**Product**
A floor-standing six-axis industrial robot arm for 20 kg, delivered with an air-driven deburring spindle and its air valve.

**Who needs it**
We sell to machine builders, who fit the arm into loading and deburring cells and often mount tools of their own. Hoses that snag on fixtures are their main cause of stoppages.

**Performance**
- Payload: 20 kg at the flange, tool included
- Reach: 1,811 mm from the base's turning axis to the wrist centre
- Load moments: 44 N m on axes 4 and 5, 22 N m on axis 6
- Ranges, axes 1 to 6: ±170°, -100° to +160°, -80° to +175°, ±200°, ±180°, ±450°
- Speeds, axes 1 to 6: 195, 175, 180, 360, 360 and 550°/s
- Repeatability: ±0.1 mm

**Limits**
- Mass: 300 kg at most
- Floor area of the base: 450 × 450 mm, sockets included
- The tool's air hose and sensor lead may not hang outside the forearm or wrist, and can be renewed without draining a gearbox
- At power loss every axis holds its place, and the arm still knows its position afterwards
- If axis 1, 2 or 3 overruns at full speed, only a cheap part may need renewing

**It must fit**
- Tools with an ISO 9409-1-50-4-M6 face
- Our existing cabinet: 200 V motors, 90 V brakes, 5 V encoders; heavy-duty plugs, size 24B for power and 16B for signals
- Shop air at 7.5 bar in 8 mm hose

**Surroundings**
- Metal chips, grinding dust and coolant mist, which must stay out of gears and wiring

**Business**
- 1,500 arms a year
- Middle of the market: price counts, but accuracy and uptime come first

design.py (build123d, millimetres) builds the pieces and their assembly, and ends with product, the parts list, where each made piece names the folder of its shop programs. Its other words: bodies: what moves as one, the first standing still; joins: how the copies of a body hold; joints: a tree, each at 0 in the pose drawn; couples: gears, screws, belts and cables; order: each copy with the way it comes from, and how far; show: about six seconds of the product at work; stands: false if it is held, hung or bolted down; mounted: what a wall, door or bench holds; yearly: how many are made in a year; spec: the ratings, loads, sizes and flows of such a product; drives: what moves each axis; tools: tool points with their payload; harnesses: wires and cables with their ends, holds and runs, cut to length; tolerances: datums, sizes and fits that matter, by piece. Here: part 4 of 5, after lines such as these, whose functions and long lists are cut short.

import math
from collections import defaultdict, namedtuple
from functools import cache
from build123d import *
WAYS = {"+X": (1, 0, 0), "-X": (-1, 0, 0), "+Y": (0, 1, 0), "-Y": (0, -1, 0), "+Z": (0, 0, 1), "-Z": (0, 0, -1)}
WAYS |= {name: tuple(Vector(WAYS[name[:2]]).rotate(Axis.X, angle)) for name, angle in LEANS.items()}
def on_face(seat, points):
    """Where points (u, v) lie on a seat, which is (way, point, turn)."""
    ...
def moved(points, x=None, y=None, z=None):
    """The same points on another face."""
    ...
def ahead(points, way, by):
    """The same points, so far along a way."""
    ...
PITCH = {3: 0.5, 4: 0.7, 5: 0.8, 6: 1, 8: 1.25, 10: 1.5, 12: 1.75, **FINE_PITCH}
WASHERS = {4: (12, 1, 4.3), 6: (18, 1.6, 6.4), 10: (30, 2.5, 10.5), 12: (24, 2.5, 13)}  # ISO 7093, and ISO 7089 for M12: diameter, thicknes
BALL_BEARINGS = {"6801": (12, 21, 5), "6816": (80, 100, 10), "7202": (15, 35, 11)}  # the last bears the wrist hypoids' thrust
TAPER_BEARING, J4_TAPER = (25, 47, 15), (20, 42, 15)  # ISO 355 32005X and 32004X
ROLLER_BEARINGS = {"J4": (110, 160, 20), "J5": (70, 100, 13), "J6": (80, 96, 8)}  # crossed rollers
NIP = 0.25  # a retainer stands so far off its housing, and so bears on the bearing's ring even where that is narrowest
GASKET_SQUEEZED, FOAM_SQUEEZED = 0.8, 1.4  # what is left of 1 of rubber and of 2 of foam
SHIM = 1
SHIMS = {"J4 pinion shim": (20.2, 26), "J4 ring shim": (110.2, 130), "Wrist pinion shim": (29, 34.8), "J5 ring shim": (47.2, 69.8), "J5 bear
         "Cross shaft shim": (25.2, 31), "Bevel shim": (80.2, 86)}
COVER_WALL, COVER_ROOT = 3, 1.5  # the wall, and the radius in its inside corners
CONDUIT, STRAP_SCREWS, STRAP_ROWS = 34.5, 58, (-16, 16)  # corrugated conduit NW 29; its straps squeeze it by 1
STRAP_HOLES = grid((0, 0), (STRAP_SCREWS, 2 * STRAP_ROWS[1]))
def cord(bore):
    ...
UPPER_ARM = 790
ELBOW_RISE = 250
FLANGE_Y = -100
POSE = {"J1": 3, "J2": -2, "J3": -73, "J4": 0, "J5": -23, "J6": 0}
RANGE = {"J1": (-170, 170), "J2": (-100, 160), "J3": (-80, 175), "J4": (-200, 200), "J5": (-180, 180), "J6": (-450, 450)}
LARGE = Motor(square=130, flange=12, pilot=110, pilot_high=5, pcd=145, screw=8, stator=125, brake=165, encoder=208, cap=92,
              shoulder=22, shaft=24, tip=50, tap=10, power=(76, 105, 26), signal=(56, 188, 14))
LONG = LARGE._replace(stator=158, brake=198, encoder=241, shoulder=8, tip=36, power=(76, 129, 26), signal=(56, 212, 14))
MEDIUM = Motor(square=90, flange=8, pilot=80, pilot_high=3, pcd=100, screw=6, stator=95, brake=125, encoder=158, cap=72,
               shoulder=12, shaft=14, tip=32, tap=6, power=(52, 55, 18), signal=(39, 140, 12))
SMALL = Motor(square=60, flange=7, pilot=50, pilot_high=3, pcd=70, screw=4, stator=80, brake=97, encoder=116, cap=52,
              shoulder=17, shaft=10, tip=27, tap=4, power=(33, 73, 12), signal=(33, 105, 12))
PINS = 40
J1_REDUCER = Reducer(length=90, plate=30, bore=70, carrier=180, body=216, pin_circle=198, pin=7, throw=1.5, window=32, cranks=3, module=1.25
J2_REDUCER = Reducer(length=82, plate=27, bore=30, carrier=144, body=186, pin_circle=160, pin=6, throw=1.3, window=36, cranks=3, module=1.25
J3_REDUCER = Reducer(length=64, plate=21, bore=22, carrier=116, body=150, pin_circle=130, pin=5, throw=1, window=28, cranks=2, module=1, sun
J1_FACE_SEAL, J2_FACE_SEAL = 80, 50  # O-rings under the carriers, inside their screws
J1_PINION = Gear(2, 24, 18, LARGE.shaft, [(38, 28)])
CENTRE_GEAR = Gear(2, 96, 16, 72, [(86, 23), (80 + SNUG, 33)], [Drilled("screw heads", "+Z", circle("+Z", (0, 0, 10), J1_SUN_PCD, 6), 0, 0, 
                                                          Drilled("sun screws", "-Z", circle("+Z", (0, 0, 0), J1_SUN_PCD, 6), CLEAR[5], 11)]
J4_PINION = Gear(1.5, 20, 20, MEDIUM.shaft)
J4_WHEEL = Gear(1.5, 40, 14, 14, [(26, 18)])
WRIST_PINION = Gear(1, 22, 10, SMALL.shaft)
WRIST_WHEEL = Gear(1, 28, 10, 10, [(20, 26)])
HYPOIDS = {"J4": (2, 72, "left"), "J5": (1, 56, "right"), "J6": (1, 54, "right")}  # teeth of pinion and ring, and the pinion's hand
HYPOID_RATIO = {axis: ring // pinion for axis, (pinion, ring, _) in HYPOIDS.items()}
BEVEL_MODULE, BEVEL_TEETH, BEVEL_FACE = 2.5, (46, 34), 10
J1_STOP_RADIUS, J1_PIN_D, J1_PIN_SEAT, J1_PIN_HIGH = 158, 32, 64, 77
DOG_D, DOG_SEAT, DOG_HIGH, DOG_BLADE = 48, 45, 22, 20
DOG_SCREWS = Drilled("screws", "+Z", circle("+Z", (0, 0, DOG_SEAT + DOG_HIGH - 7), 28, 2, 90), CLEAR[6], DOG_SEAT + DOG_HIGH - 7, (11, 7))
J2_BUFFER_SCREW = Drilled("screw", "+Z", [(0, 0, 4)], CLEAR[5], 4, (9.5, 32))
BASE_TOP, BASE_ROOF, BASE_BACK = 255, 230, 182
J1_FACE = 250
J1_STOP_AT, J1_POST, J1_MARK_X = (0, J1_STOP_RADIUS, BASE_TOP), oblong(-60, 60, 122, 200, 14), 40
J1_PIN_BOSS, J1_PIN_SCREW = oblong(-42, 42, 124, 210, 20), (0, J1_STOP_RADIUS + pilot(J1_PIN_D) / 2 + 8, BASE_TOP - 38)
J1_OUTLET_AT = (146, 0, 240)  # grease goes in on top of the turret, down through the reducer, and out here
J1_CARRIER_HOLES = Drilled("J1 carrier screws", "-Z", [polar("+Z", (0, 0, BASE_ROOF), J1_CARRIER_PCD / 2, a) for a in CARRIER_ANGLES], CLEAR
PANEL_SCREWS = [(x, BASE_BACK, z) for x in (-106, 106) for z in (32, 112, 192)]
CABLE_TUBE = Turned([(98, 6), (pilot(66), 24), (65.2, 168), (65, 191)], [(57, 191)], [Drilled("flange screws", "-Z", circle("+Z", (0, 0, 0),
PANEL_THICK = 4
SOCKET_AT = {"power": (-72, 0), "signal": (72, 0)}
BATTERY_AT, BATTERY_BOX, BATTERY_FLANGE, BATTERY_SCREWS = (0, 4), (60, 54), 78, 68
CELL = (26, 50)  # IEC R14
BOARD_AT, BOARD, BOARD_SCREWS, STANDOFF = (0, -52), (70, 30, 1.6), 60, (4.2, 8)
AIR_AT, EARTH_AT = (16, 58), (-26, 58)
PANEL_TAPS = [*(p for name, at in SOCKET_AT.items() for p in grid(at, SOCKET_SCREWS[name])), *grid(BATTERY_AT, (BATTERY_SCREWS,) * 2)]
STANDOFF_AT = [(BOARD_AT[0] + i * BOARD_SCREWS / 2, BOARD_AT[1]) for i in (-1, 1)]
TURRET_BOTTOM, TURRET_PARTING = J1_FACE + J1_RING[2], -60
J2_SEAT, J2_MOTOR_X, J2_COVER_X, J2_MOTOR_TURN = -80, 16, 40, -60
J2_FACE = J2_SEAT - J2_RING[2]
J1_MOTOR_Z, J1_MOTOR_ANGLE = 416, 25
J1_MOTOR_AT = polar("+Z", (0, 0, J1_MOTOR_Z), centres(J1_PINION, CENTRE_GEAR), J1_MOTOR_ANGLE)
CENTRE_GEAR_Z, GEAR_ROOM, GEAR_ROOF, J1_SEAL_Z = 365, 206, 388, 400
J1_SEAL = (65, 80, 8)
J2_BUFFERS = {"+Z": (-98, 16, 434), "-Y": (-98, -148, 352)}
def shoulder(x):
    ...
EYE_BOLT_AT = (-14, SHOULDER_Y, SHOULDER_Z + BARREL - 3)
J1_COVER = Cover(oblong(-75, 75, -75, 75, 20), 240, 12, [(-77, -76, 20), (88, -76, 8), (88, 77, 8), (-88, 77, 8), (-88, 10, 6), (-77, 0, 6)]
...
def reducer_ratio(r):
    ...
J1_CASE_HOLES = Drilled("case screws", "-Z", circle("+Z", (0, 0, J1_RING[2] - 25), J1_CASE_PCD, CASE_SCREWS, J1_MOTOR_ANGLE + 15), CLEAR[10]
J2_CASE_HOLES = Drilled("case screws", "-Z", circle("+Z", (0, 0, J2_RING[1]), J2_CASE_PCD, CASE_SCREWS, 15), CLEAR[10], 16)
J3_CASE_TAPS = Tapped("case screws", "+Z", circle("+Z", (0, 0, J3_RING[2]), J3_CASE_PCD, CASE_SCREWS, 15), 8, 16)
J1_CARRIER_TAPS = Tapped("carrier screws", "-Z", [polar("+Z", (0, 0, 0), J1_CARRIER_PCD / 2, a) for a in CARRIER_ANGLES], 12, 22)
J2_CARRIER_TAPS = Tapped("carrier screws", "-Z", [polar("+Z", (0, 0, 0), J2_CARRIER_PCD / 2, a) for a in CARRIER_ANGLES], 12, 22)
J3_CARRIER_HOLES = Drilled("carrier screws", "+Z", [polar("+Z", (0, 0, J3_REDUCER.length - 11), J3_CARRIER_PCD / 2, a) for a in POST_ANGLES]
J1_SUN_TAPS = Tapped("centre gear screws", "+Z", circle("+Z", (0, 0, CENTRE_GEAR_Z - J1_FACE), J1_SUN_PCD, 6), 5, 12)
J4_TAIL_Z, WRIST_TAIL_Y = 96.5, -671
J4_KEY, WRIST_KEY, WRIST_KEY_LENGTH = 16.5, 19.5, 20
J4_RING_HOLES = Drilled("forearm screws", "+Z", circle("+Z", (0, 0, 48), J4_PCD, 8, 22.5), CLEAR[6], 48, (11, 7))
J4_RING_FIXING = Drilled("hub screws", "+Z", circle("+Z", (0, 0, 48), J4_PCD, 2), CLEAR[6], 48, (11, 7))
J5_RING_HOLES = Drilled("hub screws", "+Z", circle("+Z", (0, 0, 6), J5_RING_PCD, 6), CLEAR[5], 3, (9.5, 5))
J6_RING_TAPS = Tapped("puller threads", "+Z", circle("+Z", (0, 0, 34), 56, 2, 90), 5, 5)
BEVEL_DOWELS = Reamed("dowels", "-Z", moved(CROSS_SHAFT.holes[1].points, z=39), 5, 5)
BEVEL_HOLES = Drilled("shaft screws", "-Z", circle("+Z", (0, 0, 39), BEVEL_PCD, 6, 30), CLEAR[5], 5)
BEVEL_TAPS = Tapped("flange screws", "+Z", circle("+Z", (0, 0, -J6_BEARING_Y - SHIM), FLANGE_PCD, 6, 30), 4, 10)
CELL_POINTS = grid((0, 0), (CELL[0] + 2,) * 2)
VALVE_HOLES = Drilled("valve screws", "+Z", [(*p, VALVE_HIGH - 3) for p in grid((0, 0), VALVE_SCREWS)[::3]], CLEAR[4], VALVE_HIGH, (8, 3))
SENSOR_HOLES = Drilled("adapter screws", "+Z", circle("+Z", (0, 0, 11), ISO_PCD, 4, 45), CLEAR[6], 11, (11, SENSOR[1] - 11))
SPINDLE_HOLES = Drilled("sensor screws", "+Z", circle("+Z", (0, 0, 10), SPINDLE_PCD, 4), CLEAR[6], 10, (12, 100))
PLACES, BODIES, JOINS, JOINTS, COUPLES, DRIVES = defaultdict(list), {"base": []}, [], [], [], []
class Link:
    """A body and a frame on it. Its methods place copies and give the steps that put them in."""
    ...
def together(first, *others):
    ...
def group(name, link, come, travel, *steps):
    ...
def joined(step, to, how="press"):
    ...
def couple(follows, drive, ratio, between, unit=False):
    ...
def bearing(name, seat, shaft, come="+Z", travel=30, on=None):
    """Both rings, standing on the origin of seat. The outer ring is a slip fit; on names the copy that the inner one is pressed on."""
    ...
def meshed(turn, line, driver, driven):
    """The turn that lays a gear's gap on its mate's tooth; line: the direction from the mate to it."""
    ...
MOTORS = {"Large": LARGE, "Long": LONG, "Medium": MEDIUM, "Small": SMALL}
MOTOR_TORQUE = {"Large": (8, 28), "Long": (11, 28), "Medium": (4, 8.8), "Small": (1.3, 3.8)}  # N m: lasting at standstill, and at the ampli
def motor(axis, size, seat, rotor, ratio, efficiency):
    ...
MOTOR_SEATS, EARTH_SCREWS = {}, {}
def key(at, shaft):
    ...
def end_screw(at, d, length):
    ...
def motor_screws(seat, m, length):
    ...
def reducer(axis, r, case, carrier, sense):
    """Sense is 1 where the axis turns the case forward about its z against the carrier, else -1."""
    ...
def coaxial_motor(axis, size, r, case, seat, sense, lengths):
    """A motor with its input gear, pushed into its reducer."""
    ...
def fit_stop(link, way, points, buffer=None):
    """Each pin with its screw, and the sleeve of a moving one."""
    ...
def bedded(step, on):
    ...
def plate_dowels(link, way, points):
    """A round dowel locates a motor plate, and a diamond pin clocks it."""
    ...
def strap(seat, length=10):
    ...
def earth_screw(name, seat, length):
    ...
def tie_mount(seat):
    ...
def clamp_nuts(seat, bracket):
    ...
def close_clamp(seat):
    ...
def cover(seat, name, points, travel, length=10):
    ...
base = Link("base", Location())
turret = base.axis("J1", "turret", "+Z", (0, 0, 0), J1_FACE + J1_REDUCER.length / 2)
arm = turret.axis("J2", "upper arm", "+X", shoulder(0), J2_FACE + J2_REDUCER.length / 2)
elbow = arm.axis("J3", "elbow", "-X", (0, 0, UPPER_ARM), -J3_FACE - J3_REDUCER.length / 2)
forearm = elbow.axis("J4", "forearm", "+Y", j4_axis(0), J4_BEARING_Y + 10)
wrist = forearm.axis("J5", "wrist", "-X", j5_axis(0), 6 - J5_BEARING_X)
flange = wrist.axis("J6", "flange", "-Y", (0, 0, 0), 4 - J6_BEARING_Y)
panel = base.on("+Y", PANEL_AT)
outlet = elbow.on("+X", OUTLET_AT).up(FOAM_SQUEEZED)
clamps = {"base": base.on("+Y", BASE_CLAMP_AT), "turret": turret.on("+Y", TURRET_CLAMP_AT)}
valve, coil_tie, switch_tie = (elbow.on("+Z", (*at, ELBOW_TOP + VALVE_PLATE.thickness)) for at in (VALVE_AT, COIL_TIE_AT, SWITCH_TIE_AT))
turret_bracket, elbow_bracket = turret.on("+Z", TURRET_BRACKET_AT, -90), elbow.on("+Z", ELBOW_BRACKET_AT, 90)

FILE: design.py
def fit_j1():
    r, case, carrier = J1_REDUCER, turret.up(J1_FACE), base.up(J1_FACE)
    turn = -reducer_ratio(r) * POSE["J1"]
    gear = turret.on("+Z", (0, 0, CENTRE_GEAR_Z), turn).hinge("J1 centre gear")
    seat, tube = turret.on("+Z", J1_MOTOR_AT, 90), base.up(TUBE_FOOT)
    rotor = turret.on("+Z", J1_MOTOR_AT, meshed(turn, J1_MOTOR_ANGLE, CENTRE_GEAR, J1_PINION)).hinge("J1 rotor")
    first_stage = CENTRE_GEAR.teeth / J1_PINION.teeth
    unit = reducer("J1", r, case, carrier, 1)
    couple(gear.body, "J1 crank 1", -reducer_ratio(r) / PINS, ["J1 sun gear-1", "J1 crank-1"], unit=True)
    couple(rotor.body, gear.body, -first_stage, ["J1 pinion-1", "Centre gear-1"])
    tube_screws, dog = CABLE_TUBE.holes[0].points, turret.on("-Z", J1_DOG_AT).up(-DOG_SEAT)
    return [
        base.put("Base"), carrier.o_ring(J1_FACE_SEAL),
        base.on("+Z", J1_STOP_AT).up(-J1_PIN_SEAT).put("J1 stop pin", travel=J1_PIN_SEAT + 2), base.each("Set screw M8x8", "+Y", [J1_PIN_SCREW], 10),
        *group("turret", base, "+Z", 60,
               turret.put("Turret"),
               joined(turret.up(J1_SEAL_Z).put("J1 tube seal", "-Z", 80), "Turret-1"),
               turret.on("-Z", (0, 0, TURRET_BOTTOM)).o_ring(r.body),
               *group("J1 reducer", turret, "-Z", 80,
                      together(unit, carrier.put("J1 sun bearing"), gear.up(J1_FACE - CENTRE_GEAR_Z).put("J1 sun gear")),
                      gear.put("Centre gear"), gear.bolt(5, 20, CENTRE_GEAR.holes[0]),
                      bearing("6816", turret.up(GEAR_ROOF), gear, on="Centre gear-1")),
               case.bolt(10, 40, J1_CASE_HOLES),
               dog.put("J1 stop dog", travel=DOG_SEAT + 2), dog.bolt(6, 70, DOG_SCREWS)),
        base.bolt(12, 35, J1_CARRIER_HOLES),
        base.on("-Z", (0, 0, BASE_ROOF)).o_ring(66),
        tube.put("Cable tube", "-Z", 200),
        *group("base bracket", base, "-Z", 30, tube.on("+Z", turn=90).put("Base harness bracket"), clamp_nuts(clamps["base"], "Base harness bracket-1")),
        tube.screws(5, 16, "-Z", tube_screws[:2]), tube.screws(5, 20, "-Z", tube_screws[2:], BASE_BRACKET.thickness),
        seat.o_ring(LARGE.pilot),
        *group("J1 motor", seat, "+Z", 80, *motor("J1", "Large", seat, rotor, first_stage * reducer_ratio(r), 0.75),
               rotor.up(-LARGE.tip).put("J1 pinion", "-Z", 35), *end_screw(rotor.on("-Z", (0, 0, -LARGE.tip)), 10, 20)),
        motor_screws(seat, LARGE, 25),
    ]


def fit_j2():
    case = turret.on("+X", shoulder(J2_FACE))
    carrier, buffers = arm.on("+X", (J2_FACE, 0, 0)), [turret.on(way, at) for way, at in J2_BUFFERS.items()]
    return [
        turret.on("-X", shoulder(J2_SEAT)).o_ring(J2_REDUCER.body),
        reducer("J2", J2_REDUCER, case, carrier, -1) | {"from": turret.way("-X"), "travel": 70},
        case.bolt(10, 35, J2_CASE_HOLES),
        *(step for seat in buffers for step in (seat.put("J2 buffer"), seat.bolt(5, 12, J2_BUFFER_SCREW))),
        *group("upper arm", arm, "-X", 40, arm.put("Upper arm"), carrier.o_ring(J2_FACE_SEAL), *fit_stop(arm, "+X", [J3_BUFFER_AT], "J3 buffer")),
        arm.each("Washer M12", "-X", J2_CARRIER_HOLES.points), arm.screws(12, 45, "-X", J2_CARRIER_HOLES.points, WASHERS[12][1]),
        *coaxial_motor("J2", "Long", J2_REDUCER, case, turret.on("+X", shoulder(J2_MOTOR_X), J2_MOTOR_TURN), -1, (30, 25)),
    ]


def fit_j3():
    case, carrier = elbow.on("+X", (J3_FACE, 0, 0)), arm.on("+X", (J3_FACE, 0, UPPER_ARM))
    bedded({"put": ["J3 reducer carrier-1"]}, "Upper arm-1")
    return [
        joined(arm.diamond_pins(10, "+X", moved(J3_DOWELS, x=J3_FACE - 10), (0, 0, UPPER_ARM)), "Upper arm-1"),
        reducer("J3", J3_REDUCER, case, carrier, -1),
        carrier.bolt(10, 70, J3_CARRIER_HOLES),
        *group("elbow", elbow, "+X", 50, elbow.put("Elbow housing"), elbow.on("-X", (J3_SEAT, 0, 0)).o_ring(J3_REDUCER.body), *fit_stop(elbow, "-X", J3_STOPS)),
        elbow.bolt(8, 55, J3_CASE_HOLES),
        *coaxial_motor("J3", "Medium", J3_REDUCER, case, elbow.on("+X", (J3_MOTOR_X, 0, 0), J3_MOTOR_TURN), -1, (25, 20)),
    ]


def fit_j4():
    line, seat = elbow.on("+Z", j4_pinion(0)), elbow.on(*J4_MOTOR_SEAT)
    shaft = line.up(ELBOW_UNDER).hinge("J4 hypoid pinion").up(-ELBOW_UNDER)
    rotor = elbow.on("-Z", J4_MOTOR_AT, meshed(0, 0, J4_WHEEL, J4_PINION)).hinge("J4 rotor")
    spur, wheel_z = J4_WHEEL.teeth / J4_PINION.teeth, J4_GEAR_ROOF - J4_WHEEL.hub[0][1]
    couple(shaft.body, "J4", HYPOID_RATIO["J4"], ["J4 hypoid pinion-1", "J4 ring gear-1"], unit=True)
    couple(rotor.body, shaft.body, spur, ["J4 pinion-1", "J4 wheel-1"])
    ring_gear, retainer = forearm.on("+Y", (0, J4_RING_Y, 0)), elbow.on("-Y", j4_axis(J4_BEARING_Y))
    return [
        joined(elbow.on("+Y", j4_axis(J4_REAR_SEAL_Y)).put("J4 rear seal", "-Z", 90), "Elbow housing-1"),
        elbow.on("-Z", j4_pinion(ELBOW_UNDER)).o_ring(J4_CARTRIDGE),
        *group("J4 drive", elbow, "-Z", 70,
               elbow.put("J4 drive housing"),
               joined(plate_dowels(elbow, "-Z", moved(J4_DOWELS, z=J4_PLATE_Z + 6)), "J4 drive housing-1"),
               bearing("32004", line.on("-Z", (0, 0, J4_CARTRIDGE_TOP)), shaft, "-Z", on="J4 hypoid pinion-1"),
               shaft.up(J4_CARTRIDGE_TOP).put("J4 pinion shim"), shaft.up(J4_TAIL_Z).put("J4 hypoid pinion", travel=80),
               shaft.up(J4_GEAR_ROOF + J4_TAPER[2]).put("J4 pinion sleeve", "-Z", 65),
               bearing("32004", line.up(J4_GEAR_ROOF), shaft, "-Z", 45, on="J4 hypoid pinion-1"), key(shaft.up(J4_TAIL_Z + J4_KEY), 14),
               shaft.up(wheel_z).put("J4 wheel", "-Z"), shaft.each("Locknut M12", "-Z", [(0, 0, wheel_z)], 12)),
        elbow.bolt(6, 30, J4_HOUSING_HOLES),
        bedded(elbow.put("J4 motor plate", "-Z", 15), "J4 drive housing-1"), elbow.bolt(5, 20, J4_PLATE_HOLES),
        seat.o_ring(MEDIUM.pilot),
        *group("J4 motor", seat, "+Z", 50, *motor("J4", "Medium", seat, rotor, spur * HYPOID_RATIO["J4"], 0.65),
               rotor.up(-MEDIUM.tip).put("J4 pinion", "-Z"), *end_screw(rotor.on("-Z", (0, 0, -MEDIUM.tip)), 6, 12)),
        motor_screws(seat, MEDIUM, 16),
        *group("J4 output", elbow, "-Y", 90,
               bedded(forearm.on("+Y", (0, J4_FACE - 4, 0)).put("J4 hub"), "Bearing J4 inner-1"),
               bearing("J4", elbow.on("+Y", j4_axis(J4_BEARING_Y)), forearm),
               bedded(ring_gear.up(-SHIM).put("J4 ring shim"), "Bearing J4 inner-1"),
               bedded(ring_gear.put("J4 ring gear"), "J4 ring shim-1"), ring_gear.bolt(6, 60, J4_RING_FIXING)),
        elbow.on("-Y", j4_axis(ELBOW_FRONT)).up(NIP).o_ring(160),
        retainer.put("J4 retainer"), retainer.bolt(6, 16, J4_RETAINER.holes[0]),
        joined(retainer.up(5).put("J4 front seal"), "J4 retainer-1"),
    ]


def fit_wrist_body(cross):
    nose, hub = wrist.on("-Y"), wrist.on("-X", (J5_HUB_X + 2, 0, 0))
    retainer, plate = nose.up(NIP - J6_FACE), flange.on("-Y", (0, FLANGE_Y + FLANGE.outside[-1][1], 0))
    return [
        wrist.put("Wrist body"),
        joined(wrist.on("+Y", (0, J6_BACK - 5.5, 0)).put("J6 rear seal", "-Z", 45), "Wrist body-1"),
        bedded(flange.on("-Y").put("Hollow bevel gear", travel=50), "Bevel shim-1"),
        bedded(flange.on("-Y").up(-J6_BEARING_Y - SHIM).put("Bevel shim"), "Bearing J6 inner-1"),
        bearing("J6", nose.up(-J6_BEARING_Y), flange),
        retainer.o_ring(96), retainer.put("J6 retainer"), retainer.bolt(3, 12, J6_RETAINER.holes[0]),
        joined(retainer.up(4).put("J6 front seal"), "J6 retainer-1"),
        *group("tool flange", plate, "+Z", 30, bedded(plate.put("Tool flange"), "Bearing J6 inner-1"),
               joined(plate.diamond_pins(4, "+Z", ahead(FLANGE.holes[2].points, "-Z", 6), (0, 0, 0)), "Tool flange-1")),
        plate.bolt(4, 25, FLANGE.holes[0]),
        *group("J5 hub", wrist, "-X", 30,
               cross.up(-CROSS_SHAFT_X).put("J6 cross shaft"), joined(cross.diamond_pins(5, "-Z", moved(BEVEL_DOWELS.points, z=49), (0, 0, 0)), "J6 cross shaft-1"),
               cross.put("Bevel wheel", "-Z"), cross.bolt(5, 10, BEVEL_HOLES),
               hub.of(cross).up(-SHIM).put("Cross shaft shim", travel=62), bearing("32005", hub, cross, travel=62, on="J6 cross shaft-1"),
               hub.of(cross).up(TAPER_BEARING[2]).put("Cross shaft sleeve", travel=46),
               *group("J5 hub and dowels", hub, "+Z", 62, bedded(hub.put("J5 hub"), "Wrist body-1"),
                      joined(hub.diamond_pins(5, "+Z", moved(J5_HUB.holes[2].points, z=J5_HUB_END - 5), (0, 0, 0)), "J5 hub-1")),
               bearing("32005", hub.on("-Z", (0, 0, 2 * TAPER_BEARING[2] + TAPER_GAP)), cross, "-Z", 42, on="J6 cross shaft-1"),
               hub.of(cross).up(2 * TAPER_BEARING[2] + TAPER_GAP).put("Cross shaft shim"), key(cross.up(CROSS_SHAFT_KEY - CROSS_SHAFT_X), 24)),
        hub.bolt(4, 10, J5_HUB.holes[0]),
    ]


def fit_wrist_pinion(axis, shaft):
    """The frame of shaft stands at the pinion's tail and looks toward its head."""
    rear, pinion, width = shaft.up(WRIST_TAIL_Y - POCKET_Y + KEEPER_HIGH), f"{axis} hypoid pinion", PINION_BEARING[2]
    seat = rear.of(forearm)
    return [
        seat.up(2 * width + PINION_GAP).put("Wrist pinion shim", "-Z", 100),
        *group(f"{axis} pinion cartridge", forearm, "+Y", 150,
               shaft.put(pinion), bearing("7202", seat.up(width + PINION_GAP), shaft, "-Z", 100, on=f"{pinion}-1"),
               rear.up(width).put("Pinion sleeve", "-Z", 90), seat.up(width).put("Pinion spacer", "-Z", 90),
               bearing("7202", seat, shaft, "-Z", 45, on=f"{pinion}-1"), shaft.up(WRIST_KEY).put("Wheel key", "+X", 8)),
        seat.on("-Z").put("Bearing keeper", travel=35),
        shaft.up(WRIST_TAIL_Y - SPUR_Y).put("Wrist wheel", "-Z", 35), shaft.each("Locknut M8", "-Z", [(0, 0, WRIST_TAIL_Y - SPUR_Y)], 10),
    ]


def fit_wrist_motors(turn):
    """The plate with both motors and the J6 drive shaft; turn: that of a pinion in mesh with a hypoid pinion's wheel."""
    spur, bevel = WRIST_WHEEL.teeth / WRIST_PINION.teeth, BEVEL_TEETH[1] / BEVEL_TEETH[0]
    front = SPUR_Y - WRIST_PINION.width
    shaft = forearm.on("+Y", j6_shaft(FORE_END), turn).hinge("J6 drive shaft").up(front - FORE_END)
    j5_seat, j6_seat = forearm.on("+Y", j5_motor(FORE_END), 180), forearm.on("+Y", j6_motor(J6_MOTOR_Y), 180)
    j5_rotor = forearm.on("+Y", j5_motor(FORE_END), turn).hinge("J5 rotor")
    j6_rotor = forearm.on("+Y", j6_motor(J6_MOTOR_Y), meshed(turn, J6_MOTOR_ANGLE, WRIST_PINION, WRIST_PINION)).hinge("J6 rotor")
    couple(j5_rotor.body, "J5 hypoid pinion", spur, ["Wrist pinion-1", "Wrist wheel-1"])
    couple(shaft.body, "J6 hypoid pinion", spur, ["Wrist pinion-2", "Wrist wheel-2"])
    couple(j6_rotor.body, shaft.body, -1, ["Wrist pinion-4", "Wrist pinion-3"])
    rear = J6_MOTOR_Y - SMALL.tip - front

    def with_pinion(axis, seat, rotor, ratio, efficiency):
        return [seat.o_ring(SMALL.pilot), *group(f"{axis} motor", seat, "+Z", 40, *motor(axis, "Small", seat, rotor, ratio, efficiency),
                                                 rotor.up(-SMALL.tip).put("Wrist pinion", "-Z"), *end_screw(rotor.on("-Z", (0, 0, -SMALL.tip)), 4, 10))]

    return [
        bedded(forearm.put("Wrist plate"), "Wrist housing-1"),
        *with_pinion("J5", j5_seat, j5_rotor, spur * HYPOID_RATIO["J5"], 0.6), motor_screws(j5_seat, SMALL, 14),
        *group("J6 drive shaft", forearm, "+Y", 40,
               bedded(forearm.put("J6 motor bracket"), "Wrist plate-1"),
               *group("J6 shaft and bearings", forearm, "-Y", 150,
                      shaft.up(0.5).put("J6 drive shaft"),
                      bearing("6801", forearm.on("+Y", j6_shaft(FORE_END - 2)), shaft, "-Z", 35, on="J6 drive shaft-1")),
               bearing("6801", forearm.on("+Y", j6_shaft(FORE_END + 115)), shaft, travel=35, on="J6 drive shaft-1"),
               {"put": key(shaft.up(DRIVE_SHAFT_KEYS[1] + 0.5), 10)["put"], "path": [[2.5 * v for v in shaft.way("+X")], [20 * v for v in shaft.way("+Z")]]},
               forearm.each("Plug M8", "-X", J6_PORTS, 12)),
        forearm.bolt(5, 20, BRACKET_HOLES),
        joined(forearm.on("+Y", j6_shaft(WRIST_PLATE_Y)).put("Drive shaft seal", "-Z", 25), "Wrist plate-1"),
        key(shaft.up(DRIVE_SHAFT_KEYS[0] + 0.5), 10), shaft.put("Wrist pinion", "-Z", 15), *end_screw(shaft.on("-Z"), 4, 10),
        shaft.up(rear).put("Wrist pinion"), *end_screw(shaft.up(rear + WRIST_PINION.width), 4, 10),
        joined(plate_dowels(forearm, "+Y", moved(J6_DOWELS, y=BRACKET_BACK_Y - 6)), "J6 motor bracket-1"),
        bedded(forearm.put("J6 motor plate", "+Y"), "J6 motor bracket-1"), *tie_mount(forearm.on("+Z", WRIST_TIE, -90)),
        *with_pinion("J6", j6_seat, j6_rotor, spur * HYPOID_RATIO["J6"] * bevel, 0.55), motor_screws(j6_seat, SMALL, 25),
    ]


def fit_wrist_unit():
    inner, outer = forearm.on("+X", j5_axis(0)), forearm.on("-X", j5_axis(0))
    cross = wrist.on("-X").up(-J5_BEARING_X).hinge("J6 cross shaft").up(J5_BEARING_X)
    pinions = {axis: forearm.on("-Y", line(POCKET_Y)).hinge(f"{axis} hypoid pinion").up(POCKET_Y - WRIST_TAIL_Y) for axis, line in (("J5", j5_pinion), ("J6", j6_pinion))}
    couple("J5 hypoid pinion", "J5", HYPOID_RATIO["J5"], ["J5 hypoid pinion-1", "J5 ring gear-1"], unit=True)
    couple(cross.body, "J6", -BEVEL_TEETH[1] / BEVEL_TEETH[0], ["Bevel wheel-1", "Hollow bevel gear-1"])
    couple("J6 hypoid pinion", cross.body, HYPOID_RATIO["J6"], ["J6 hypoid pinion-1", "J6 ring gear-1"], unit=True)
    bearing_x = J5_BEARING_X - ROLLER_BEARINGS["J5"][2]
    ring_gear, lid = wrist.on("-X", (bearing_x - SHIM, 0, 0)), outer.up(-J5_COVER_X - 2)
    return [
        forearm.put("Wrist housing"),
        bearing("J5", inner.up(bearing_x), wrist),
        inner.up(J5_FACE + NIP).o_ring(100), inner.up(J5_FACE + NIP).put("J5 retainer"), inner.up(J5_FACE + NIP).bolt(4, 14, J5_RETAINER.holes[0]),
        joined(inner.up(J5_BEARING_X + 1).put("J5 seal"), "J5 retainer-1"),
        *group("wrist body", forearm, "+X", 60, *fit_wrist_body(cross)),
        ring_gear.up(-SHIM).put("J5 bearing shim", travel=50), wrist.on("-X", (J5_HUB_X + 2 - J5_HUB_END, 0, 0)).put("J5 ring shim", travel=50),
        ring_gear.put("J5 ring gear", travel=50), ring_gear.bolt(5, 12, J5_RING_HOLES),
        *(step for axis, shaft in pinions.items() for step in fit_wrist_pinion(axis, shaft)),
        joined(cross.up(4 - bearing_x).put("J6 ring gear", travel=45), "J6 cross shaft-1", "glue"),  # retaining compound
        cross.up(28 - bearing_x).put("J6 end plate"), cross.up(28 - bearing_x).screws(8, 20, "+Z", [(0, 0, END_PLATE.thickness)]),
        bedded(lid.put("J5 cover"), "Wrist housing-1"), lid.bolt(4, 10, J5_COVER.holes[0]), *(lid.each(f"Plug M{port.d}", "+Z", port.points, 12) for port in J5_COVER.holes[1:]),
        joined(forearm.each("Dowel 5x30", "+Y", moved(WRIST_DOWELS, y=WRIST_PLATE_Y - 8)), "Wrist housing-1"),
        *group("wrist motors", forearm, "+Y", 30, *fit_wrist_motors(meshed(0, MESH_ANGLE, WRIST_WHEEL, WRIST_PINION))),
        forearm.bolt(5, 20, WRIST_PLATE_HOLES),
    ]


def fit_forearm():
    nose = forearm.on("+Y", (0, PIPE_SEAL_Y, 0))
    bedded({"put": ["Wrist plate-1"]}, "Forearm-1")
    return [
        forearm.on("+Y", (0, J4_FACE - J4_HUB.outside[0][1] - LINER.outside[1][1], 0)).put("Cable liner", "-Z", 125),
        forearm.put("Forearm", "-Y"),
        joined(nose.up(PIPE_SEAL[2]).put("Pipe bush", "-Z", 70), "Forearm-1"), joined(nose.put("Pipe seal", "-Z", 50), "Forearm-1"),
        forearm.on("+Y", (0, J4_RING_Y, 0)).bolt(6, 100, J4_RING_HOLES),
        *group("wrist unit", forearm, "-Y", 290, *fit_wrist_unit()),
        *(forearm.screws(6, 40, taps.way, taps.points, WRIST_GRIP) for taps in WRIST_TAPS),
    ]


def fit_pipe():
    back = elbow.on("+Y", j4_axis(ELBOW_BACK + GASKET_SQUEEZED - REAR_HUB))
    return [
        elbow.on("+Y", j4_axis(ELBOW_BACK)).put("Rear cover gasket"),
        *group("rear cover", back, "+Z", PIPE_LENGTH + 10, back.put("Elbow rear cover"),
               joined(back.up(PIPE_SEAT - PIPE_LENGTH).put("Tool pipe", "-Z"), "Elbow rear cover-1", "glue")),  # retaining compound
        back.bolt(4, 10, REAR_COVER.holes[0]),
    ]


def fit_brackets():
    ties = [*(turret.on("+X", at, 90) for at in TURRET_TIES), *(arm.on(*seat) for seat in HEAD_TIES)]
    return [
        turret.each("Plug M10", "+Z", [J1_INLET_AT], 14), base.each("Plug M14", "+X", [J1_OUTLET_AT], 16), turret.each("Plug M10", "+X", J2_PORTS, 12),
        elbow.each("Plug M10", "-Z", [J3_INLET_AT], 20), elbow.each("Plug M10", "-X", J4_PORTS, 14), elbow.each("Plug M8", "-Z", [J4_DRAIN_AT], 12),
        elbow.on("+Y", REAR_TIE_AT, -90).put("Tie bracket", travel=50), elbow.screws(4, 8, "+Y", [REAR_TIE_AT], TIE_BRACKET.thickness),
        arm.each("Plug M10", "-X", [HUB_PLUG_AT, HEAD_PLUG_AT], 14), wrist.each("Plug M8", "+Z", [WRIST_PLUG_AT], 12),
        turret.on("+Z", EYE_BOLT_AT, 90).put("Eye bolt"), earth_screw("arm", arm.on("-X", ARM_EARTH_AT), 8),
        *group("turret bracket", turret, "+Y", 30, turret_bracket.put("Turret harness bracket"), clamp_nuts(clamps["turret"], "Turret harness bracket-1")),
        turret.screws(6, 12, "+Y", TURRET_BRACKET_TAPS, TURRET_BRACKET.thickness),
        *(step for seat in ties for step in tie_mount(seat)),
        elbow_bracket.put("Elbow harness bracket", "-Z", 10), elbow.screws(6, 12, "-Z", ELBOW_CLAMP_TAPS, ELBOW_BRACKET.thickness),
        joined(elbow_bracket.each("Grommet", "-X", [(-ELBOW_BRACKET.thickness / 2, ELBOW_BUSH[0], -ELBOW_BUSH[1])], 10), "Elbow harness bracket-1"),
        *(seat.put("Clamp half") for seat in clamps.values()), *(step for seat in clamps.values() for step in close_clamp(seat)),
        joined(elbow.each("Sealing grommet", "-Y", [ELBOW_GROMMET_AT], 10), "Elbow housing-1"),
    ]


def fit_panel():
    outside = panel.up(PANEL_THICK)
    box, board = outside.on("+Z", (*BATTERY_AT, 0)), outside.on("-Z", (*BOARD_AT, -STANDOFF[1]))
    return [
        panel.up(-FOAM_SQUEEZED).put("Panel gasket", travel=20),
        *group("connector panel", panel, "+Z", 70,
               panel.put("Connector panel"),
               joined(outside.put("Standoff", "+Z", 12, "-Z", [(*p, 0) for p in STANDOFF_AT]), "Connector panel-1"),
               board.put("Backup board"), board.screws(3, 6, "+Z", [(i * BOARD_SCREWS / 2, 0, BOARD[2]) for i in (-1, 1)]),
               *(outside.each(f"{name.title()} socket", "+Z", [(*at, 0)]) for name, at in SOCKET_AT.items()),
               outside.screws(4, 8, "+Z", [(*p, 4) for p in PANEL_TAPS[:8]]),
               box.put("Battery box", travel=60), box.each("Cell", "+Z", [(*p, 3 - CELL[1]) for p in CELL_POINTS], 55), box.put("Battery lid"),
               outside.screws(4, 10, "+Z", [(*p, 6) for p in PANEL_TAPS[8:]]),
               outside.each("Air union", "+Z", [(*AIR_AT, 0)]), panel.each("Bulkhead nut", "-Z", [(*AIR_AT, 0)], 15),
               earth_screw("base", panel.on("-Z", (*EARTH_AT, 0)), 12), outside.each("Nut M5", "+Z", [(*EARTH_AT, 0)], 10)),
        base.screws(5, 12, "+Y", PANEL_SCREWS, PANEL_THICK),
    ]

def fit_covers():
    air, signal = OUTLET_PORTS
    return [
        *strap(turret.on(*TURRET_STRAP).up(TURRET_BRACKET.thickness), 12), *(step for seat in ARM_STRAPS for step in strap(arm.on(*seat))), *strap(elbow_bracket.on(*ELBOW_STRAP), 12),
        elbow_bracket.each("Nut M5", "+X", moved(on_face(ELBOW_STRAP, STRAP_HOLES), x=ELBOW_BRACKET.thickness / 2), 10),
        arm.on("-X", (ARM_OUT, 0, CHANNEL_Z)).put("Cable cover"), arm.screws(5, 10, "-X", CHANNEL_TAPS, CABLE_COVER.thickness),
        *cover(turret.on("+Z", J1_MOTOR_AT), "J1 motor cover", J1_COVER.screws, 240),
        *cover(turret.on(*J2_COVER_SEAT), "J2 motor cover", J2_COVER.screws, 225),
        elbow.on("+X", (CUP_RIM, 0, 0)).put("J3 cover gasket", travel=90),
        *cover(elbow.on("+X", (CUP_RIM + FOAM_SQUEEZED, 0, 0)), "J3 motor cover", [p[1:] for p in J3_COVER_SCREWS], 90, 12),
        *cover(elbow.on(*J4_MOTOR_SEAT), "J4 motor cover", J4_COVER.screws, 166),
        forearm.on("-X", FORE_COVER_AT).put("Forearm gasket", travel=20),
        *cover(forearm.on("-X", FORE_COVER_AT).up(GASKET_SQUEEZED), "Forearm cover", FORE_COVER.screws, 20),
        outlet.up(-FOAM_SQUEEZED).put("Outlet box gasket"),
        *group("outlet box", outlet, "+Z", 30, outlet.put("Outlet box"), outlet.each("Air union", "+X", [air]), outlet.each("Tool signal socket", "+X", [signal]),
               outlet.each("Bulkhead nut", "-X", moved(OUTLET_PORTS, x=air[0] - 2.9), 14)),
        outlet.screws(4, 12, "+Z", [(*p, COVER_WALL) for p in OUTLET_BOX.screws]),
    ]


def fit_tool():
    adapter, sensor = flange.on("-Y", (0, FLANGE_Y + 3, 0)), flange.on("-Y", (0, SENSOR_Y, 0))
    spindle = sensor.up(SENSOR[1])
    rotor = spindle.up(100).hinge("spindle").up(-100)
    DRIVES.append({"joint": "spindle", "by": ["Spindle body-1", "Spindle rotor-1"], "rated": 0.13, "peak": 0.26, "speed": 150000})
    return [
        elbow.up(ELBOW_TOP).put("Valve plate"), elbow.screws(6, 12, "+Z", VALVE_PLATE_TAPS, VALVE_PLATE.thickness),
        coil_tie.put("Tie bracket"), coil_tie.screws(4, 8, "+Z", [(0, 0, TIE_BRACKET.thickness)]), *tie_mount(switch_tie),
        together(*(valve.put(name) for name in ("Air valve", "Valve coil", "Regulator knob", "Pressure gauge"))), valve.bolt(4, 35, VALVE_HOLES),
        *group("tool adapter", adapter, "+Z", 30, adapter.put("Tool adapter"), joined(sensor.diamond_pins(6, "+Z", [(0, ISO_PCD / 2, -6)], (0, 0, 0)), "Tool adapter-1")),
        adapter.bolt(6, 20, ADAPTER.holes[0]),
        sensor.put("Collision sensor"), sensor.bolt(6, 20, SENSOR_HOLES),
        wrist.on("-Y", (0, SENSOR_Y, 0)).put("Swivel", "-Z", 85), wrist.screws(3, 6, "+Y", [SWIVEL_SCREW], 2),
        together(spindle.put("Spindle body"), rotor.put("Spindle rotor")), spindle.bolt(6, 20, SPINDLE_HOLES), joined(rotor.put("Burr"), "Spindle rotor-1", "clamp"),
    ]


ORDER = [*fit_j1(), *fit_j2(), *fit_j3(), *fit_j4(), *fit_forearm(), *fit_brackets(), *fit_panel(), *fit_pipe(), *fit_covers(), *fit_tool()]


# ================================================================ wiring
# The cabinet supplies every rail through the two sockets in the base; it holds their fuses, and its stop circuit cuts the motor and brake rails.
#   Motors, 200 V, each from its own channel of the six-axis amplifier: J1 11 A (39 A peak), J2 12 A (31 A), J3 and J4 4.5 A (10 A), J5 and J6 2.5 A (8 A)
#   Brakes, 90 V DC from the amplifier's brake outputs: 0.4, 0.3 and 0.2 A
#   Encoders, 5 V 0.2 A and a serial pair each from the servo card, in twisted pairs whose screens land at both ends; the supply pair is 0.5 mm2, and loses 0.09 V on the 5 m to J6
#   Encoder backup, 6 V 1 mA from the cells through the backup board and its fuse
#   Tool, 24 V: a robot output for the valve (0.1 A), robot inputs for the pressure switch and the collision sensor
#   Earth: from the power socket's leading contact to a crimp splice, and on to studs on the panel and the upper arm and to each motor
#   Power socket: pins 1 to 6 (40 A) take the phases of J1 and J2, 7 to 18 (16 A) those of J3 to J6, and 19 to 30 (10 A) the brakes
#   Air, 7.5 bar: union in the base, outlet box, valve, spindle; at 7.5 l/s the hoses lose 1.1 bar

MOTOR_WIRES = {LARGE: ("AWG14", 11, 0.4, "M23 6", "M12 8"), LONG: ("AWG14", 12, 0.4, "M23 6", "M12 8"),
               MEDIUM: ("AWG18", 4.5, 0.3, "M17 6", "M8 8"), SMALL: ("AWG22", 2.5, 0.2, "Micro-Fit 2x3", "Micro-Fit 2x4")}
HOSE = 8
WRIST_AXES = ("J5", "J6")


def end(on, by, link, at, out, **more):
    return {"on": on, "by": by, "at": link.point(*at), "out": link.way(out), **more}


def hold(link, at, along, **by):
    return {**by, "at": link.point(*at), "along": link.way(along)}


def holds_on(piece, word, heights):
    """One hold over each copy of a piece."""
    return {name: hold(Link(name, place), (0, 0, heights[name]), "-Y", **{word: f"{piece}-{k}"}) for k, (name, place) in enumerate(zip(heights, PLACES[piece]), 1)}


def bracket_ties(name, copy, across):
    """The two ties that hold a bundle on the outside of a tie bracket's tongue."""
    bracket, x = Link(name, PLACES["Tie bracket"][copy - 1]), TIE_BRACKET.path[-1][0] - (TIE_BRACKET.thickness + across) / 2
    return {f"{name} {k}": hold(bracket, (x, 0, -below), "-Z", tie=f"Tie bracket-{copy}") for k, below in enumerate(TIE_NOTCHES, 1)}


def led(link, *points):
    return [link.point(*p) for p in points]


def sleeved(*via, cover="sleeve"):
    return {"via": list(via), "cover": cover}


def motor_plugs(axis, **more):
    m, seat, stator, encoder = MOTOR_SEATS[axis]
    return {f"{axis} {name}": end(copy, plug, seat, (reach, 0, z), "+X", keyed="coded housings", fitted_in_place=axis not in WRIST_AXES, **more)
            for name, copy, plug, (reach, z, _) in zip(("power", "encoder"), (stator, encoder), MOTOR_WIRES[m][3:], (m.power, m.signal))}


def pins(plug, *numbers):
    return [f"{plug}.{number}" for number in numbers]


def motor_pins(axis):
    """U, V, W, earth and the brake's two; 5 V, 0 V, the data pair, the backup's two and the screen."""
    return pins(f"{axis} power", *range(1, 7)), pins(f"{axis} encoder", *range(1, 8))


def elbow_pins(axis):
    """The same at the plug pairs where the wrist's harness parts from the arm's."""
    k = WRIST_AXES.index(axis)
    return pins("wrist power", *range(6 * k + 1, 6 * k + 7)), pins("wrist encoders", *range(7 * k + 1, 7 * k + 8))


def panel_pins(axis):
    """The same in the base."""
    k = list(RANGE).index(axis)
    return ([*pins("power", *range(3 * k + 1, 3 * k + 4)), "earths.1", *pins("power", 2 * k + 19, 2 * k + 20)],
            [*pins("signal", *range(4 * k + 1, 4 * k + 5)), *pins("backup", 2 * k + 1, 2 * k + 2), f"signal.{k + 31}"])


def motor_wires(axis, start, finish):
    size, amps, brake, *_ = MOTOR_WIRES[MOTOR_SEATS[axis][0]]
    cores = [(f"{axis} U", f"{size} red", amps), (f"{axis} V", f"{size} white", amps), (f"{axis} W", f"{size} black", amps), ("PE", f"{size} green-yellow", 0),
             (f"{axis} brake+", "AWG24 orange", brake), (f"{axis} brake-", "AWG24 blue", brake), (f"BACKUP{axis[1]}", "AWG26 violet", 0.001), ("GND", "AWG26 grey", 0.001)]
    return [[net, a, b, f"{wire} PTFE flex 600 V", load] for (net, wire, load), a, b in zip(cores, *(power + encoder[4:6] for power, encoder in (start, finish)))]


def encoder_cable(axis, start, finish):
    cores = [("+5V", "red 0.5 mm2", 0.2), ("0V", "black 0.5 mm2", 0.2), (f"{axis} data+", "white 0.14 mm2", 0.01), (f"{axis} data-", "green 0.14 mm2", 0.01), ("screen", "drain", 0)]
    first, second = ([pin.split(".") for pin in encoder[:4] + encoder[6:]] for _, encoder in (start, finish))
    return {"kind": "2x0.5+2x0.14 screened robot cable", "d": 4.8, "from": first[0][0], "to": second[0][0],
            "cores": [[net, a[1], b[1], colour, load] for (net, colour, load), a, b in zip(cores, first, second)]}


def elbow_plugs(out, mate):
    return {name: {"by": plug, "body": elbow.body, "at": elbow.point(x, -98, 176), "out": elbow.way(out), "row": elbow.way("+X"), "mates": f"{mate}.{name}"}
            for name, plug, x in (("wrist power", "Micro-Fit 2x6", -10), ("wrist encoders", "Micro-Fit 2x7", -34))}


def hose(colour, start, finish):
    return {"kind": f"{colour} PU hose 8x6", "d": HOSE, "from": start, "to": finish}


THROUGH_WRIST = [*led(forearm, (0, -50, 0), (0, -300, 0), (0, TUBE_END, 0), (0, -760, 0)), wrist.point(0, -35, 0)]
TIE_GAP = TIE_NOTCHES[1] - TIE_NOTCHES[0]
CORRUGATED = "conduit 26"  # the clear bore of the heavy-walled NW 29
ARM_LEADS = [(axis, panel_pins(axis), (elbow_pins if axis in WRIST_AXES else motor_pins)(axis)) for axis in RANGE]
WRIST_LEADS = [(axis, elbow_pins(axis), motor_pins(axis)) for axis in WRIST_AXES]
TIES = holds_on("Tie mount", "tie", {"wrist": 13.5, "lobe 1": 13, "lobe 2": 13, "head 1": 10.6, "head 2": 10.2, "pressure tie": 10.2})
# The arm's harness is drawn in from the base, small ends first; the motors' plug housings go on once it is through the tube, conduits and grommets.
# Its clamp in the base is closed through the panel's window.
ARM_HARNESS = {
    "name": "Arm", "after": "Clamp half-2",
    "ends": {
        **{name: end("Connector panel-1", f"heavy-duty {poles}", panel, (*SOCKET_AT[name], PANEL_THICK - 14), "-Z", drawn=f"{name.title()} socket-1", amps=amps, keyed="two sizes")
           for name, poles, amps in (("power", 31, 40), ("signal", 40, 5))},
        "earths": {"by": "splice", **hold(base, (-30, 120, 46), "-Y")},
        "backup": {"board": "Backup board-1", "ref": "J2"},
        "earth": end(EARTH_SCREWS["base"], "ring M5", panel, (*EARTH_AT, 0), "-X", row=panel.way("-Z")),
        "arm earth": end(EARTH_SCREWS["arm"], "ring M5", arm, ARM_EARTH_AT, "-Z", row=arm.way("-X")),
        "air in": end("Air union-1", "fitting", panel, (*AIR_AT, PANEL_THICK - 14), "-Z"),
        **motor_plugs("J1", exit=turret.way("-X")), **motor_plugs("J2", exit=turret.way("+X")), "J2 encoder": motor_plugs("J2")["J2 encoder"],
        **motor_plugs("J3", exit=elbow.way((0, -0.87, -0.5))),
        **motor_plugs("J4", exit=elbow.way("-X")), **elbow_plugs("-Z", "Wrist"),
        "air out": end("Air union-2", "fitting", outlet.on("+X", OUTLET_PORTS[0]), (0, 0, -14), "-Z"),
        "tool": end("Tool signal socket-1", "solder", outlet.on("+X", OUTLET_PORTS[1]), (0, 0, -14), "-Z", pitch=3),
        "valve": end("Valve coil-1", "screw", valve, (-96, -6, 18), "-X", after="Air valve-1"),
        "pressure": end("Air valve-1", "M8 3", valve, (52, 57, 12), "+Y", after="Air valve-1"),
    },
    "holds": {
        "panel": hold(base, (0, 66, 42), (0, -1, -0.3)),
        **{name: hold(seat, (0, 0, CLAMP[2] / 2), along, by=f"Clamp half-{k}") for (name, seat), along, k in zip(clamps.items(), ("-Y", "+Y"), (3, 4))},
        "behind": hold(turret, (0, 168, 442), (0.3, 0.2, -1)),
        **{name: tie for name, tie in TIES.items() if name != "wrist"}, **bracket_ties("coil", 2, 5.4),
        **holds_on("Conduit strap", "by", {f"strap {k}": (CONDUIT - 1) / 2 for k in (1, 2, 3, 4)}),
        "wall": hold(elbow, ahead([ELBOW_GROMMET_AT], "+Y", 3)[0], "+Y", by="Sealing grommet-1"),
        "neck": hold(elbow, (-22, -70, 104), (0.2, 0.6, 0.8)),
        "chamber": hold(elbow, (25, -100, 190), (0.6, -0.2, 0.8)),
    },
    "runs": [
        *([name, length, "panel"] for name, length in (("power", 160), ("signal", 162), ("backup", 190), ("earths", 75), ("air in", 118))), ["earth", 85, "earths"],
        sleeved("panel", 87, "base"),
        sleeved("base", 760, *led(base, (0, 0, 250), (0, 0, 415)), *led(turret, (0, 0, 550), (-3, 82, 635)), "turret"),
        sleeved("turret", 45, "behind"),
        sleeved("behind", 135, "J1 power"), sleeved("behind", 215, *led(turret, (40, 195, 500)), "J1 encoder"),
        sleeved("behind", 280, *led(turret, (120, 165, 400), (208, 150, 395)), "lobe 1", 91, "lobe 2"),
        sleeved("lobe 2", 140, "J2 power"), sleeved("lobe 2", 138, "J2 encoder"),
        sleeved("behind", 102, "strap 1"),
        sleeved("strap 1", 630, *led(turret, (-185, 110, 350), (-240, -60, 335), (-248, -150, 470)), "strap 2", cover=CORRUGATED),
        sleeved("strap 2", 569, *led(arm, (ARM_OUT - 17, 0, 200), (ARM_OUT - 17, -4, 610), (ARM_OUT - 17, -16, 660)), "strap 3"),
        sleeved("strap 3", 1260, *led(arm, (-225, 170, 770), (-140, 385, 690), (-75, 350, 500), (-58, 130, 520)), "strap 4", cover=CORRUGATED),
        ["strap 2", 492, *led(arm, (ARM_OUT - 5, 14, 220), (ARM_OUT - 4, 14, 560)), "arm earth"],
        ["strap 3", 190, *led(arm, (-225, 62, 755)), "head 1", 560, *led(arm, (-290, -110, 850), (-300, -200, 800)), "coil 2", TIE_GAP, "coil 1", 76, "valve"],
        ["strap 3", 160, "head 2", 655, *led(arm, (-150, -30, 960), (-10, -220, 950)), "pressure tie", 29, "pressure"],
        sleeved("strap 4", 175, "J4 power"), sleeved("strap 4", 190, "J4 encoder"),
        sleeved("strap 4", 145, *led(elbow, (-52, -165, 68)), "wall", 53, "neck"),
        ["neck", 80, "J3 power"], ["neck", 205, *led(elbow, (10, -55, 65), (80, -60, 20)), "J3 encoder"],
        sleeved("neck", 110, "chamber"),
        *(["chamber", length, *led(elbow, (70, -130, 245), (ELBOW_SIDE, -134, ELBOW_RISE), (130, -185, z)), name] for name, length, z in (("air out", 290, 264), ("tool", 235, 236))),
        ["neck", 80, "wrist power"], ["neck", 76, "wrist encoders"],
    ],
    "wires": [*(wire for lead in ARM_LEADS for wire in motor_wires(*lead)),
              *(["PE", "earths.1", pin, "AWG14 green-yellow PTFE flex"] for pin in ("power.PE", "earth.1", "arm earth.1")),
              ["+24V", "signal.25", "tool.1", "AWG24 brown flex", 0.05], ["collision", "signal.26", "tool.4", "AWG24 black flex", 0.01]],
    "cables": [*(encoder_cable(*lead) for lead in ARM_LEADS), hose("black", "air in", "air out"),
               {"kind": "2x0.34 robot cable", "d": 5, "from": "signal", "to": "valve", "cores": [["valve", "27", "1", "brown", 0.1], ["0V", "28", "2", "blue", 0.1]]},
               {"kind": "2x0.25 robot cable", "from": "signal", "to": "pressure", "cores": [["+24V", "29", "1", "brown", 0.01], ["pressure", "30", "4", "black", 0.01]]}],
}
# The wrist's harness, which J4 wears, is laid and tied through the open back of the elbow before the tool pipe goes in, and is renewed the same way.
WRIST_HARNESS = {
    "name": "Wrist", "after": "@connector panel",
    "ends": {**elbow_plugs("+Z", "Arm"), **motor_plugs("J5", exit=forearm.way("-Z"), row=forearm.way("+Y")), **motor_plugs("J6", exit=forearm.way("-Y"), row=forearm.way("+Z"))},
    "holds": {"fork": hold(elbow, (-50, -99, 235), (-0.3, 0, 1)), "wrist": TIES["wrist"], **bracket_ties("rear", 1, 11)},
    "runs": [
        ["wrist power", 72, "fork"], ["wrist encoders", 55, "fork"],
        sleeved("fork", 110, *led(elbow, (-45, -97, 268), (-20, -95, 286)), "rear 1", TIE_GAP, "rear 2"),
        sleeved("rear 2", 452, *led(forearm, (0, -150, 33.3), (0, -264, 33.3), (0, -470, 36)), "wrist"),
        *(sleeved("wrist", length, *led(forearm, (-108, -515, 28), (-122, -512, -8), (-120, y, -24)), name) for name, length, y in (("J5 power", 205, -560), ("J5 encoder", 185, -535))),
        *(sleeved("wrist", length, *led(forearm, (-105, -512, 30), (-122, -475, 5)), name) for name, length in (("J6 power", 148), ("J6 encoder", 187))),
    ],
    "wires": [wire for lead in WRIST_LEADS for wire in motor_wires(*lead)],
    "cables": [encoder_cable(*lead) for lead in WRIST_LEADS],
}
HARNESSES = [
    ARM_HARNESS,
    WRIST_HARNESS,
    {"name": "Cells", "after": "Battery box-1",
     "ends": {"cells": end("Battery box-1", "lead", panel, (BATTERY_AT[0] + 18, BATTERY_AT[1] - 14, 2 * PANEL_THICK - BATTERY_BOX[1]), "-Z", pitch=3), "board": {"board": "Backup board-1", "ref": "J1"}},
     "runs": [["cells", 80, "board"]],
     "wires": [["+6V", "cells.1", "board.1", "AWG24 red", 0.001], ["GND", "cells.2", "board.2", "AWG24 black", 0.001]]},
    {"name": "Valve supply",
     "ends": {"outlet": end("Air union-2", "fitting", outlet.on("+X", OUTLET_PORTS[0]), (0, 0, 12), "+Z"), "inlet": end("Air valve-1", "fitting", valve, (87, 42, 12), "+X")},
     "runs": [["outlet", 240, *led(elbow, (135, -60, 325)), "inlet"]],
     "cables": [hose("yellow", "outlet", "inlet")]},
    {"name": "Spindle air",
     "ends": {"valve": end("Air valve-1", "fitting", valve, (16, 87, 12), "+Y"), "swivel": end("Swivel-1", "fitting", wrist, (3, SENSOR_Y + SWIVEL[1], 0), "+Y")},
     "runs": [["valve", 1130, *led(elbow, (-35, -5, 305)), *THROUGH_WRIST, "swivel"]],
     "cables": [hose("black", "valve", "swivel")]},
    {"name": "Collision sensor",
     "ends": {"socket": end("Tool signal socket-1", "M12 4", outlet.on("+X", OUTLET_PORTS[1]), (0, 0, 12), "+Z"), "sensor": end("Swivel-1", "lead", wrist, (-9, SENSOR_Y + SWIVEL[1], 0), "+Y")},
     "runs": [["socket", 1130, *led(elbow, (70, -10, 243)), *THROUGH_WRIST, "sensor"]],
     "cables": [{"kind": "2x0.34 robot cable", "d": 5, "from": "socket", "to": "sensor", "cores": [["+24V", "1", "1", "brown", 0.01], ["collision", "4", "2", "black", 0.01]]}]},
]


# ================================================================ list of pieces

YELLOW, YELLOW_PLASTIC = "#f2cf0c paint", "#f2cf0c plastic"
GEAR_STEEL, PLATE, CAST_ALLOY, SHEET = "case-hardening steel 16MnCr5", "aluminium 6061-T6", "aluminium A356", "steel DC01"
MADE = {
    ("ductile iron", "#484b4a paint"): ["Base"],
    ("cast iron", YELLOW): ["Turret"],
    (CAST_ALLOY, YELLOW): ["Upper arm", "Elbow housing", "Forearm", "Wrist housing", "Wrist body"],
    (PLATE, YELLOW): ["J4 drive housing", "J4 motor plate", "J4 retainer", "Elbow rear cover", "Wrist plate", "J5 cover", "J5 retainer", "J6 retainer"],
    (PLATE, "aluminium"): ["J6 motor bracket", "J6 motor plate", "Tool pipe"],
    (GEAR_STEEL, "steel"): ["Centre gear", "J1 pinion", "J4 pinion", "J4 wheel", "Wrist pinion", "Wrist wheel"],
    ("steel C45", "steel"): ["J6 drive shaft", "J6 cross shaft", "Pinion spacer", "Pinion sleeve", "J4 pinion sleeve", "Cross shaft sleeve", "Bearing keeper", *SHIMS],
    ("steel C45", "blackened steel"): ["Cable tube", "J4 hub", "Tool flange", "Tool adapter"],
    ("steel C45", YELLOW): ["J5 hub", "Stop pin"],
    ("structural steel S355", "blackened steel"): ["J1 stop pin"],
    ("alloy steel 42CrMo4", "blackened steel"): ["J1 stop dog"],
    ("aluminium 1050-H14", YELLOW): ["J2 buffer"],
    ("PC-ABS", YELLOW_PLASTIC): ["J1 motor cover", "J2 motor cover", "J3 motor cover", "Forearm cover", "Outlet box", "J4 motor cover"],
    (SHEET, YELLOW): ["Cable cover", "Conduit strap", "Turret harness bracket"],
    ("structural steel S355", YELLOW): ["Elbow harness bracket"],
    (SHEET, "zinc steel"): ["Connector panel", "Base harness bracket", "Tie bracket", "Valve plate"],
    ("structural steel S355", "zinc steel"): ["J6 end plate"],
    ("acetal (POM)", "white plastic"): ["Cable liner"],
    ("FR4", "green plastic"): ["Backup board"],
    ("rubber NBR", "black rubber"): ["Forearm gasket", "Rear cover gasket"],
    ("foam", "black rubber"): ["J3 cover gasket", "Outlet box gasket", "Panel gasket"],
}


def bought(name, finish, material, grams=None, threads=()):
    return {"bought": name, "finish": finish, "material": material, **({"grams": grams} if grams else {}), **({"threads": list(threads)} if threads else {})}


def female(cut):
    return [{"male": False, "d": cut.d, "pitch": PITCH[cut.d], "from": p, "to": tuple(Vector(p) - Vector(WAYS[cut.way]) * cut.depth)} for p in cut.points]


def male(d, pitch, start, end):
    return [{"male": True, "d": d, "pitch": pitch, "from": [0, 0, start], "to": [0, 0, end]}]


def motor_pieces(size, rating, grams):
    name = f"AC servo motor {rating}, {MOTOR_TORQUE[size][0]} N m at standstill, {MOTORS[size].square} flange, with 90 V brake and absolute encoder"
    parts = {"stator": ("black paint", "steel"), "rotor": ("steel", "steel"), "brake": ("black paint", "steel"), "encoder": ("#c8202c plastic", "PBT-GF30"),
             "encoder board": ("green plastic", "FR4"), "bearing": ("steel", "steel")}
    return {f"{size} motor {part}": bought(name, *look, weight, female(shaft_tap(MOTORS[size])) * (part == "rotor")) for (part, look), weight in zip(parts.items(), grams)}


def reducer_pieces(axis, name, gear, grams, threads):
    parts = ("reducer case", "reducer carrier", "main bearing", "crank", "cycloid disc", gear)
    return {f"{axis} reducer seal": bought(name, "black rubber", "rubber NBR", 20),
            **{f"{axis} {part}": bought(name, "black paint" if part == parts[0] else "steel", "steel", weight, female(threads[part]) if part in threads else ()) for part, weight in zip(parts, grams)}}


def hypoid_pieces(axis, across, offset, grams, thread, taps=()):
    pinion, count, hand = HYPOIDS[axis]
    name = f"{axis} hypoid reducer set, {count}:{pinion} teeth, outer module {across / count:.2f}, offset {offset}, {hand}-hand pinion, carburised, lapped as a pair"
    return {f"{axis} ring gear": bought(name, "steel", "steel", grams[0], taps), f"{axis} hypoid pinion": bought(name, "steel", "steel", grams[1], thread)}


SEALS = {"J1 tube seal": J1_SEAL, "J4 front seal": J4_FRONT_SEAL, "J4 rear seal": J4_REAR_SEAL, "Pipe seal": PIPE_SEAL, "J5 seal": J5_SEAL,
         "Drive shaft seal": DRIVE_SHAFT_SEAL, "J6 front seal": J6_FRONT_SEAL, "J6 rear seal": J6_REAR_SEAL}
VALVE_UNIT, SPINDLE_UNIT = "3/2 solenoid air valve 24 V 2 W with regulator and gauge", "air motor deburring spindle 340 W, 25,000 rpm, with 6 mm collet clamp"
SENSOR_UNIT = "collision sensor ISO 9409-1-50-4-M6, with a plug-on swivel for air and two slip rings"
J1_UNIT = "hollow cycloidal reducer 30.4:1, 1100 N m, with main bearings and lip seal"
PIECES = {
    **{name: {"folder": name.lower().replace(" ", "_"), "material": material, "finish": finish} for (material, finish), names in MADE.items() for name in names},
    **motor_pieces("Large", "2.5 kW 184 V 4000 rpm", (6000, 2700, 1700, 200, 40, 190)),
    **motor_pieces("Long", "2.7 kW 200 V 4000 rpm", (7600, 3400, 1700, 200, 40, 190)),
    **motor_pieces("Medium", "1 kW 200 V 5000 rpm", (2100, 900, 650, 110, 25, 50)),
    **motor_pieces("Small", "0.4 kW 200 V 5000 rpm", (800, 330, 250, 40, 12, 20)),
    **reducer_pieces("J1", J1_UNIT, "sun gear", (8200, 7400, 400, 420, 1150, 700), {"reducer carrier": J1_CARRIER_TAPS, "sun gear": J1_SUN_TAPS}),
    "J1 sun bearing": bought(J1_UNIT, "steel", "steel", 140),
    **reducer_pieces("J2", "cycloidal reducer 134.3:1, 1225 N m, with main bearings and lip seal", "input gear", (4300, 5500, 320, 580, 1000, 220), {"reducer carrier": J2_CARRIER_TAPS}),
    **reducer_pieces("J3", "cycloidal reducer 161:1, 600 N m, with main bearings and lip seal", "input gear", (3500, 3000, 260, 300, 580, 100), {"reducer case": J3_CASE_TAPS}),
    **hypoid_pieces("J4", 148, J4_PINION_X, (2450, 225), male(12, 1, 0, 8)),
    **hypoid_pieces("J5", 120, HYPOID_OFFSET, (525, 150), male(8, 1, 0, 7.5)),
    **hypoid_pieces("J6", 92, HYPOID_OFFSET, (500, 165), male(8, 1, 0, 7.5), female(J6_RING_TAPS)),
    "Bevel wheel": bought("ground bevel gear, module 2.5, 46 teeth, carburised", "steel", "steel", 560),
    "Hollow bevel gear": bought("ground hollow bevel gear, module 2.5, 34 teeth, carburised", "steel", "steel", 590, female(BEVEL_TAPS)),
    **{f"Bearing 6801 {part}": {"bought": "BEARING 6801"} for part in ("inner", "outer")},
    **{f"Bearing {name} {part}": bought("tapered roller bearing {}X, {} x {} x {}".format(name, *size), "steel", "steel", weight)
       for name, size, grams in (("32005", TAPER_BEARING, (75, 35)), ("32004", J4_TAPER, (65, 32))) for part, weight in zip(("inner", "outer"), grams)},
    **{f"Bearing 7202 {part}": bought("angular contact ball bearing 7202B, {} x {} x {}".format(*BALL_BEARINGS["7202"]), "steel", "steel", 23) for part in ("inner", "outer")},
    **{f"Bearing 6816 {part}": bought("ball bearing 6816, 80 x 100 x 10", "steel", "steel", 75) for part in ("inner", "outer")},
    **{f"Bearing {axis} {part}": bought("crossed roller bearing {} x {} x {}".format(*ROLLER_BEARINGS[axis]), "steel", "steel", grams) for axis, grams in (("J4", 780), ("J5", 180), ("J6", 55)) for part in ("inner", "outer")},
    **{name: bought("radial lip seal {} x {} x {} NBR".format(*size), "black rubber", "rubber NBR") for name, size in SEALS.items()},
    **{name: {"bought": f"ISO4762 {name.split()[1]}", "finish": "blackened steel"} for name in PLACES if name.startswith("Screw")},
    **{name: {"bought": f"ISO2338 {name.split()[1]}"} for name in PLACES if name.startswith("Dowel")},
    **{name: {"bought": f"ORING {name.split()[2]}x{cord(int(name.split()[2]))}"} for name in PLACES if name.startswith("O ring")},
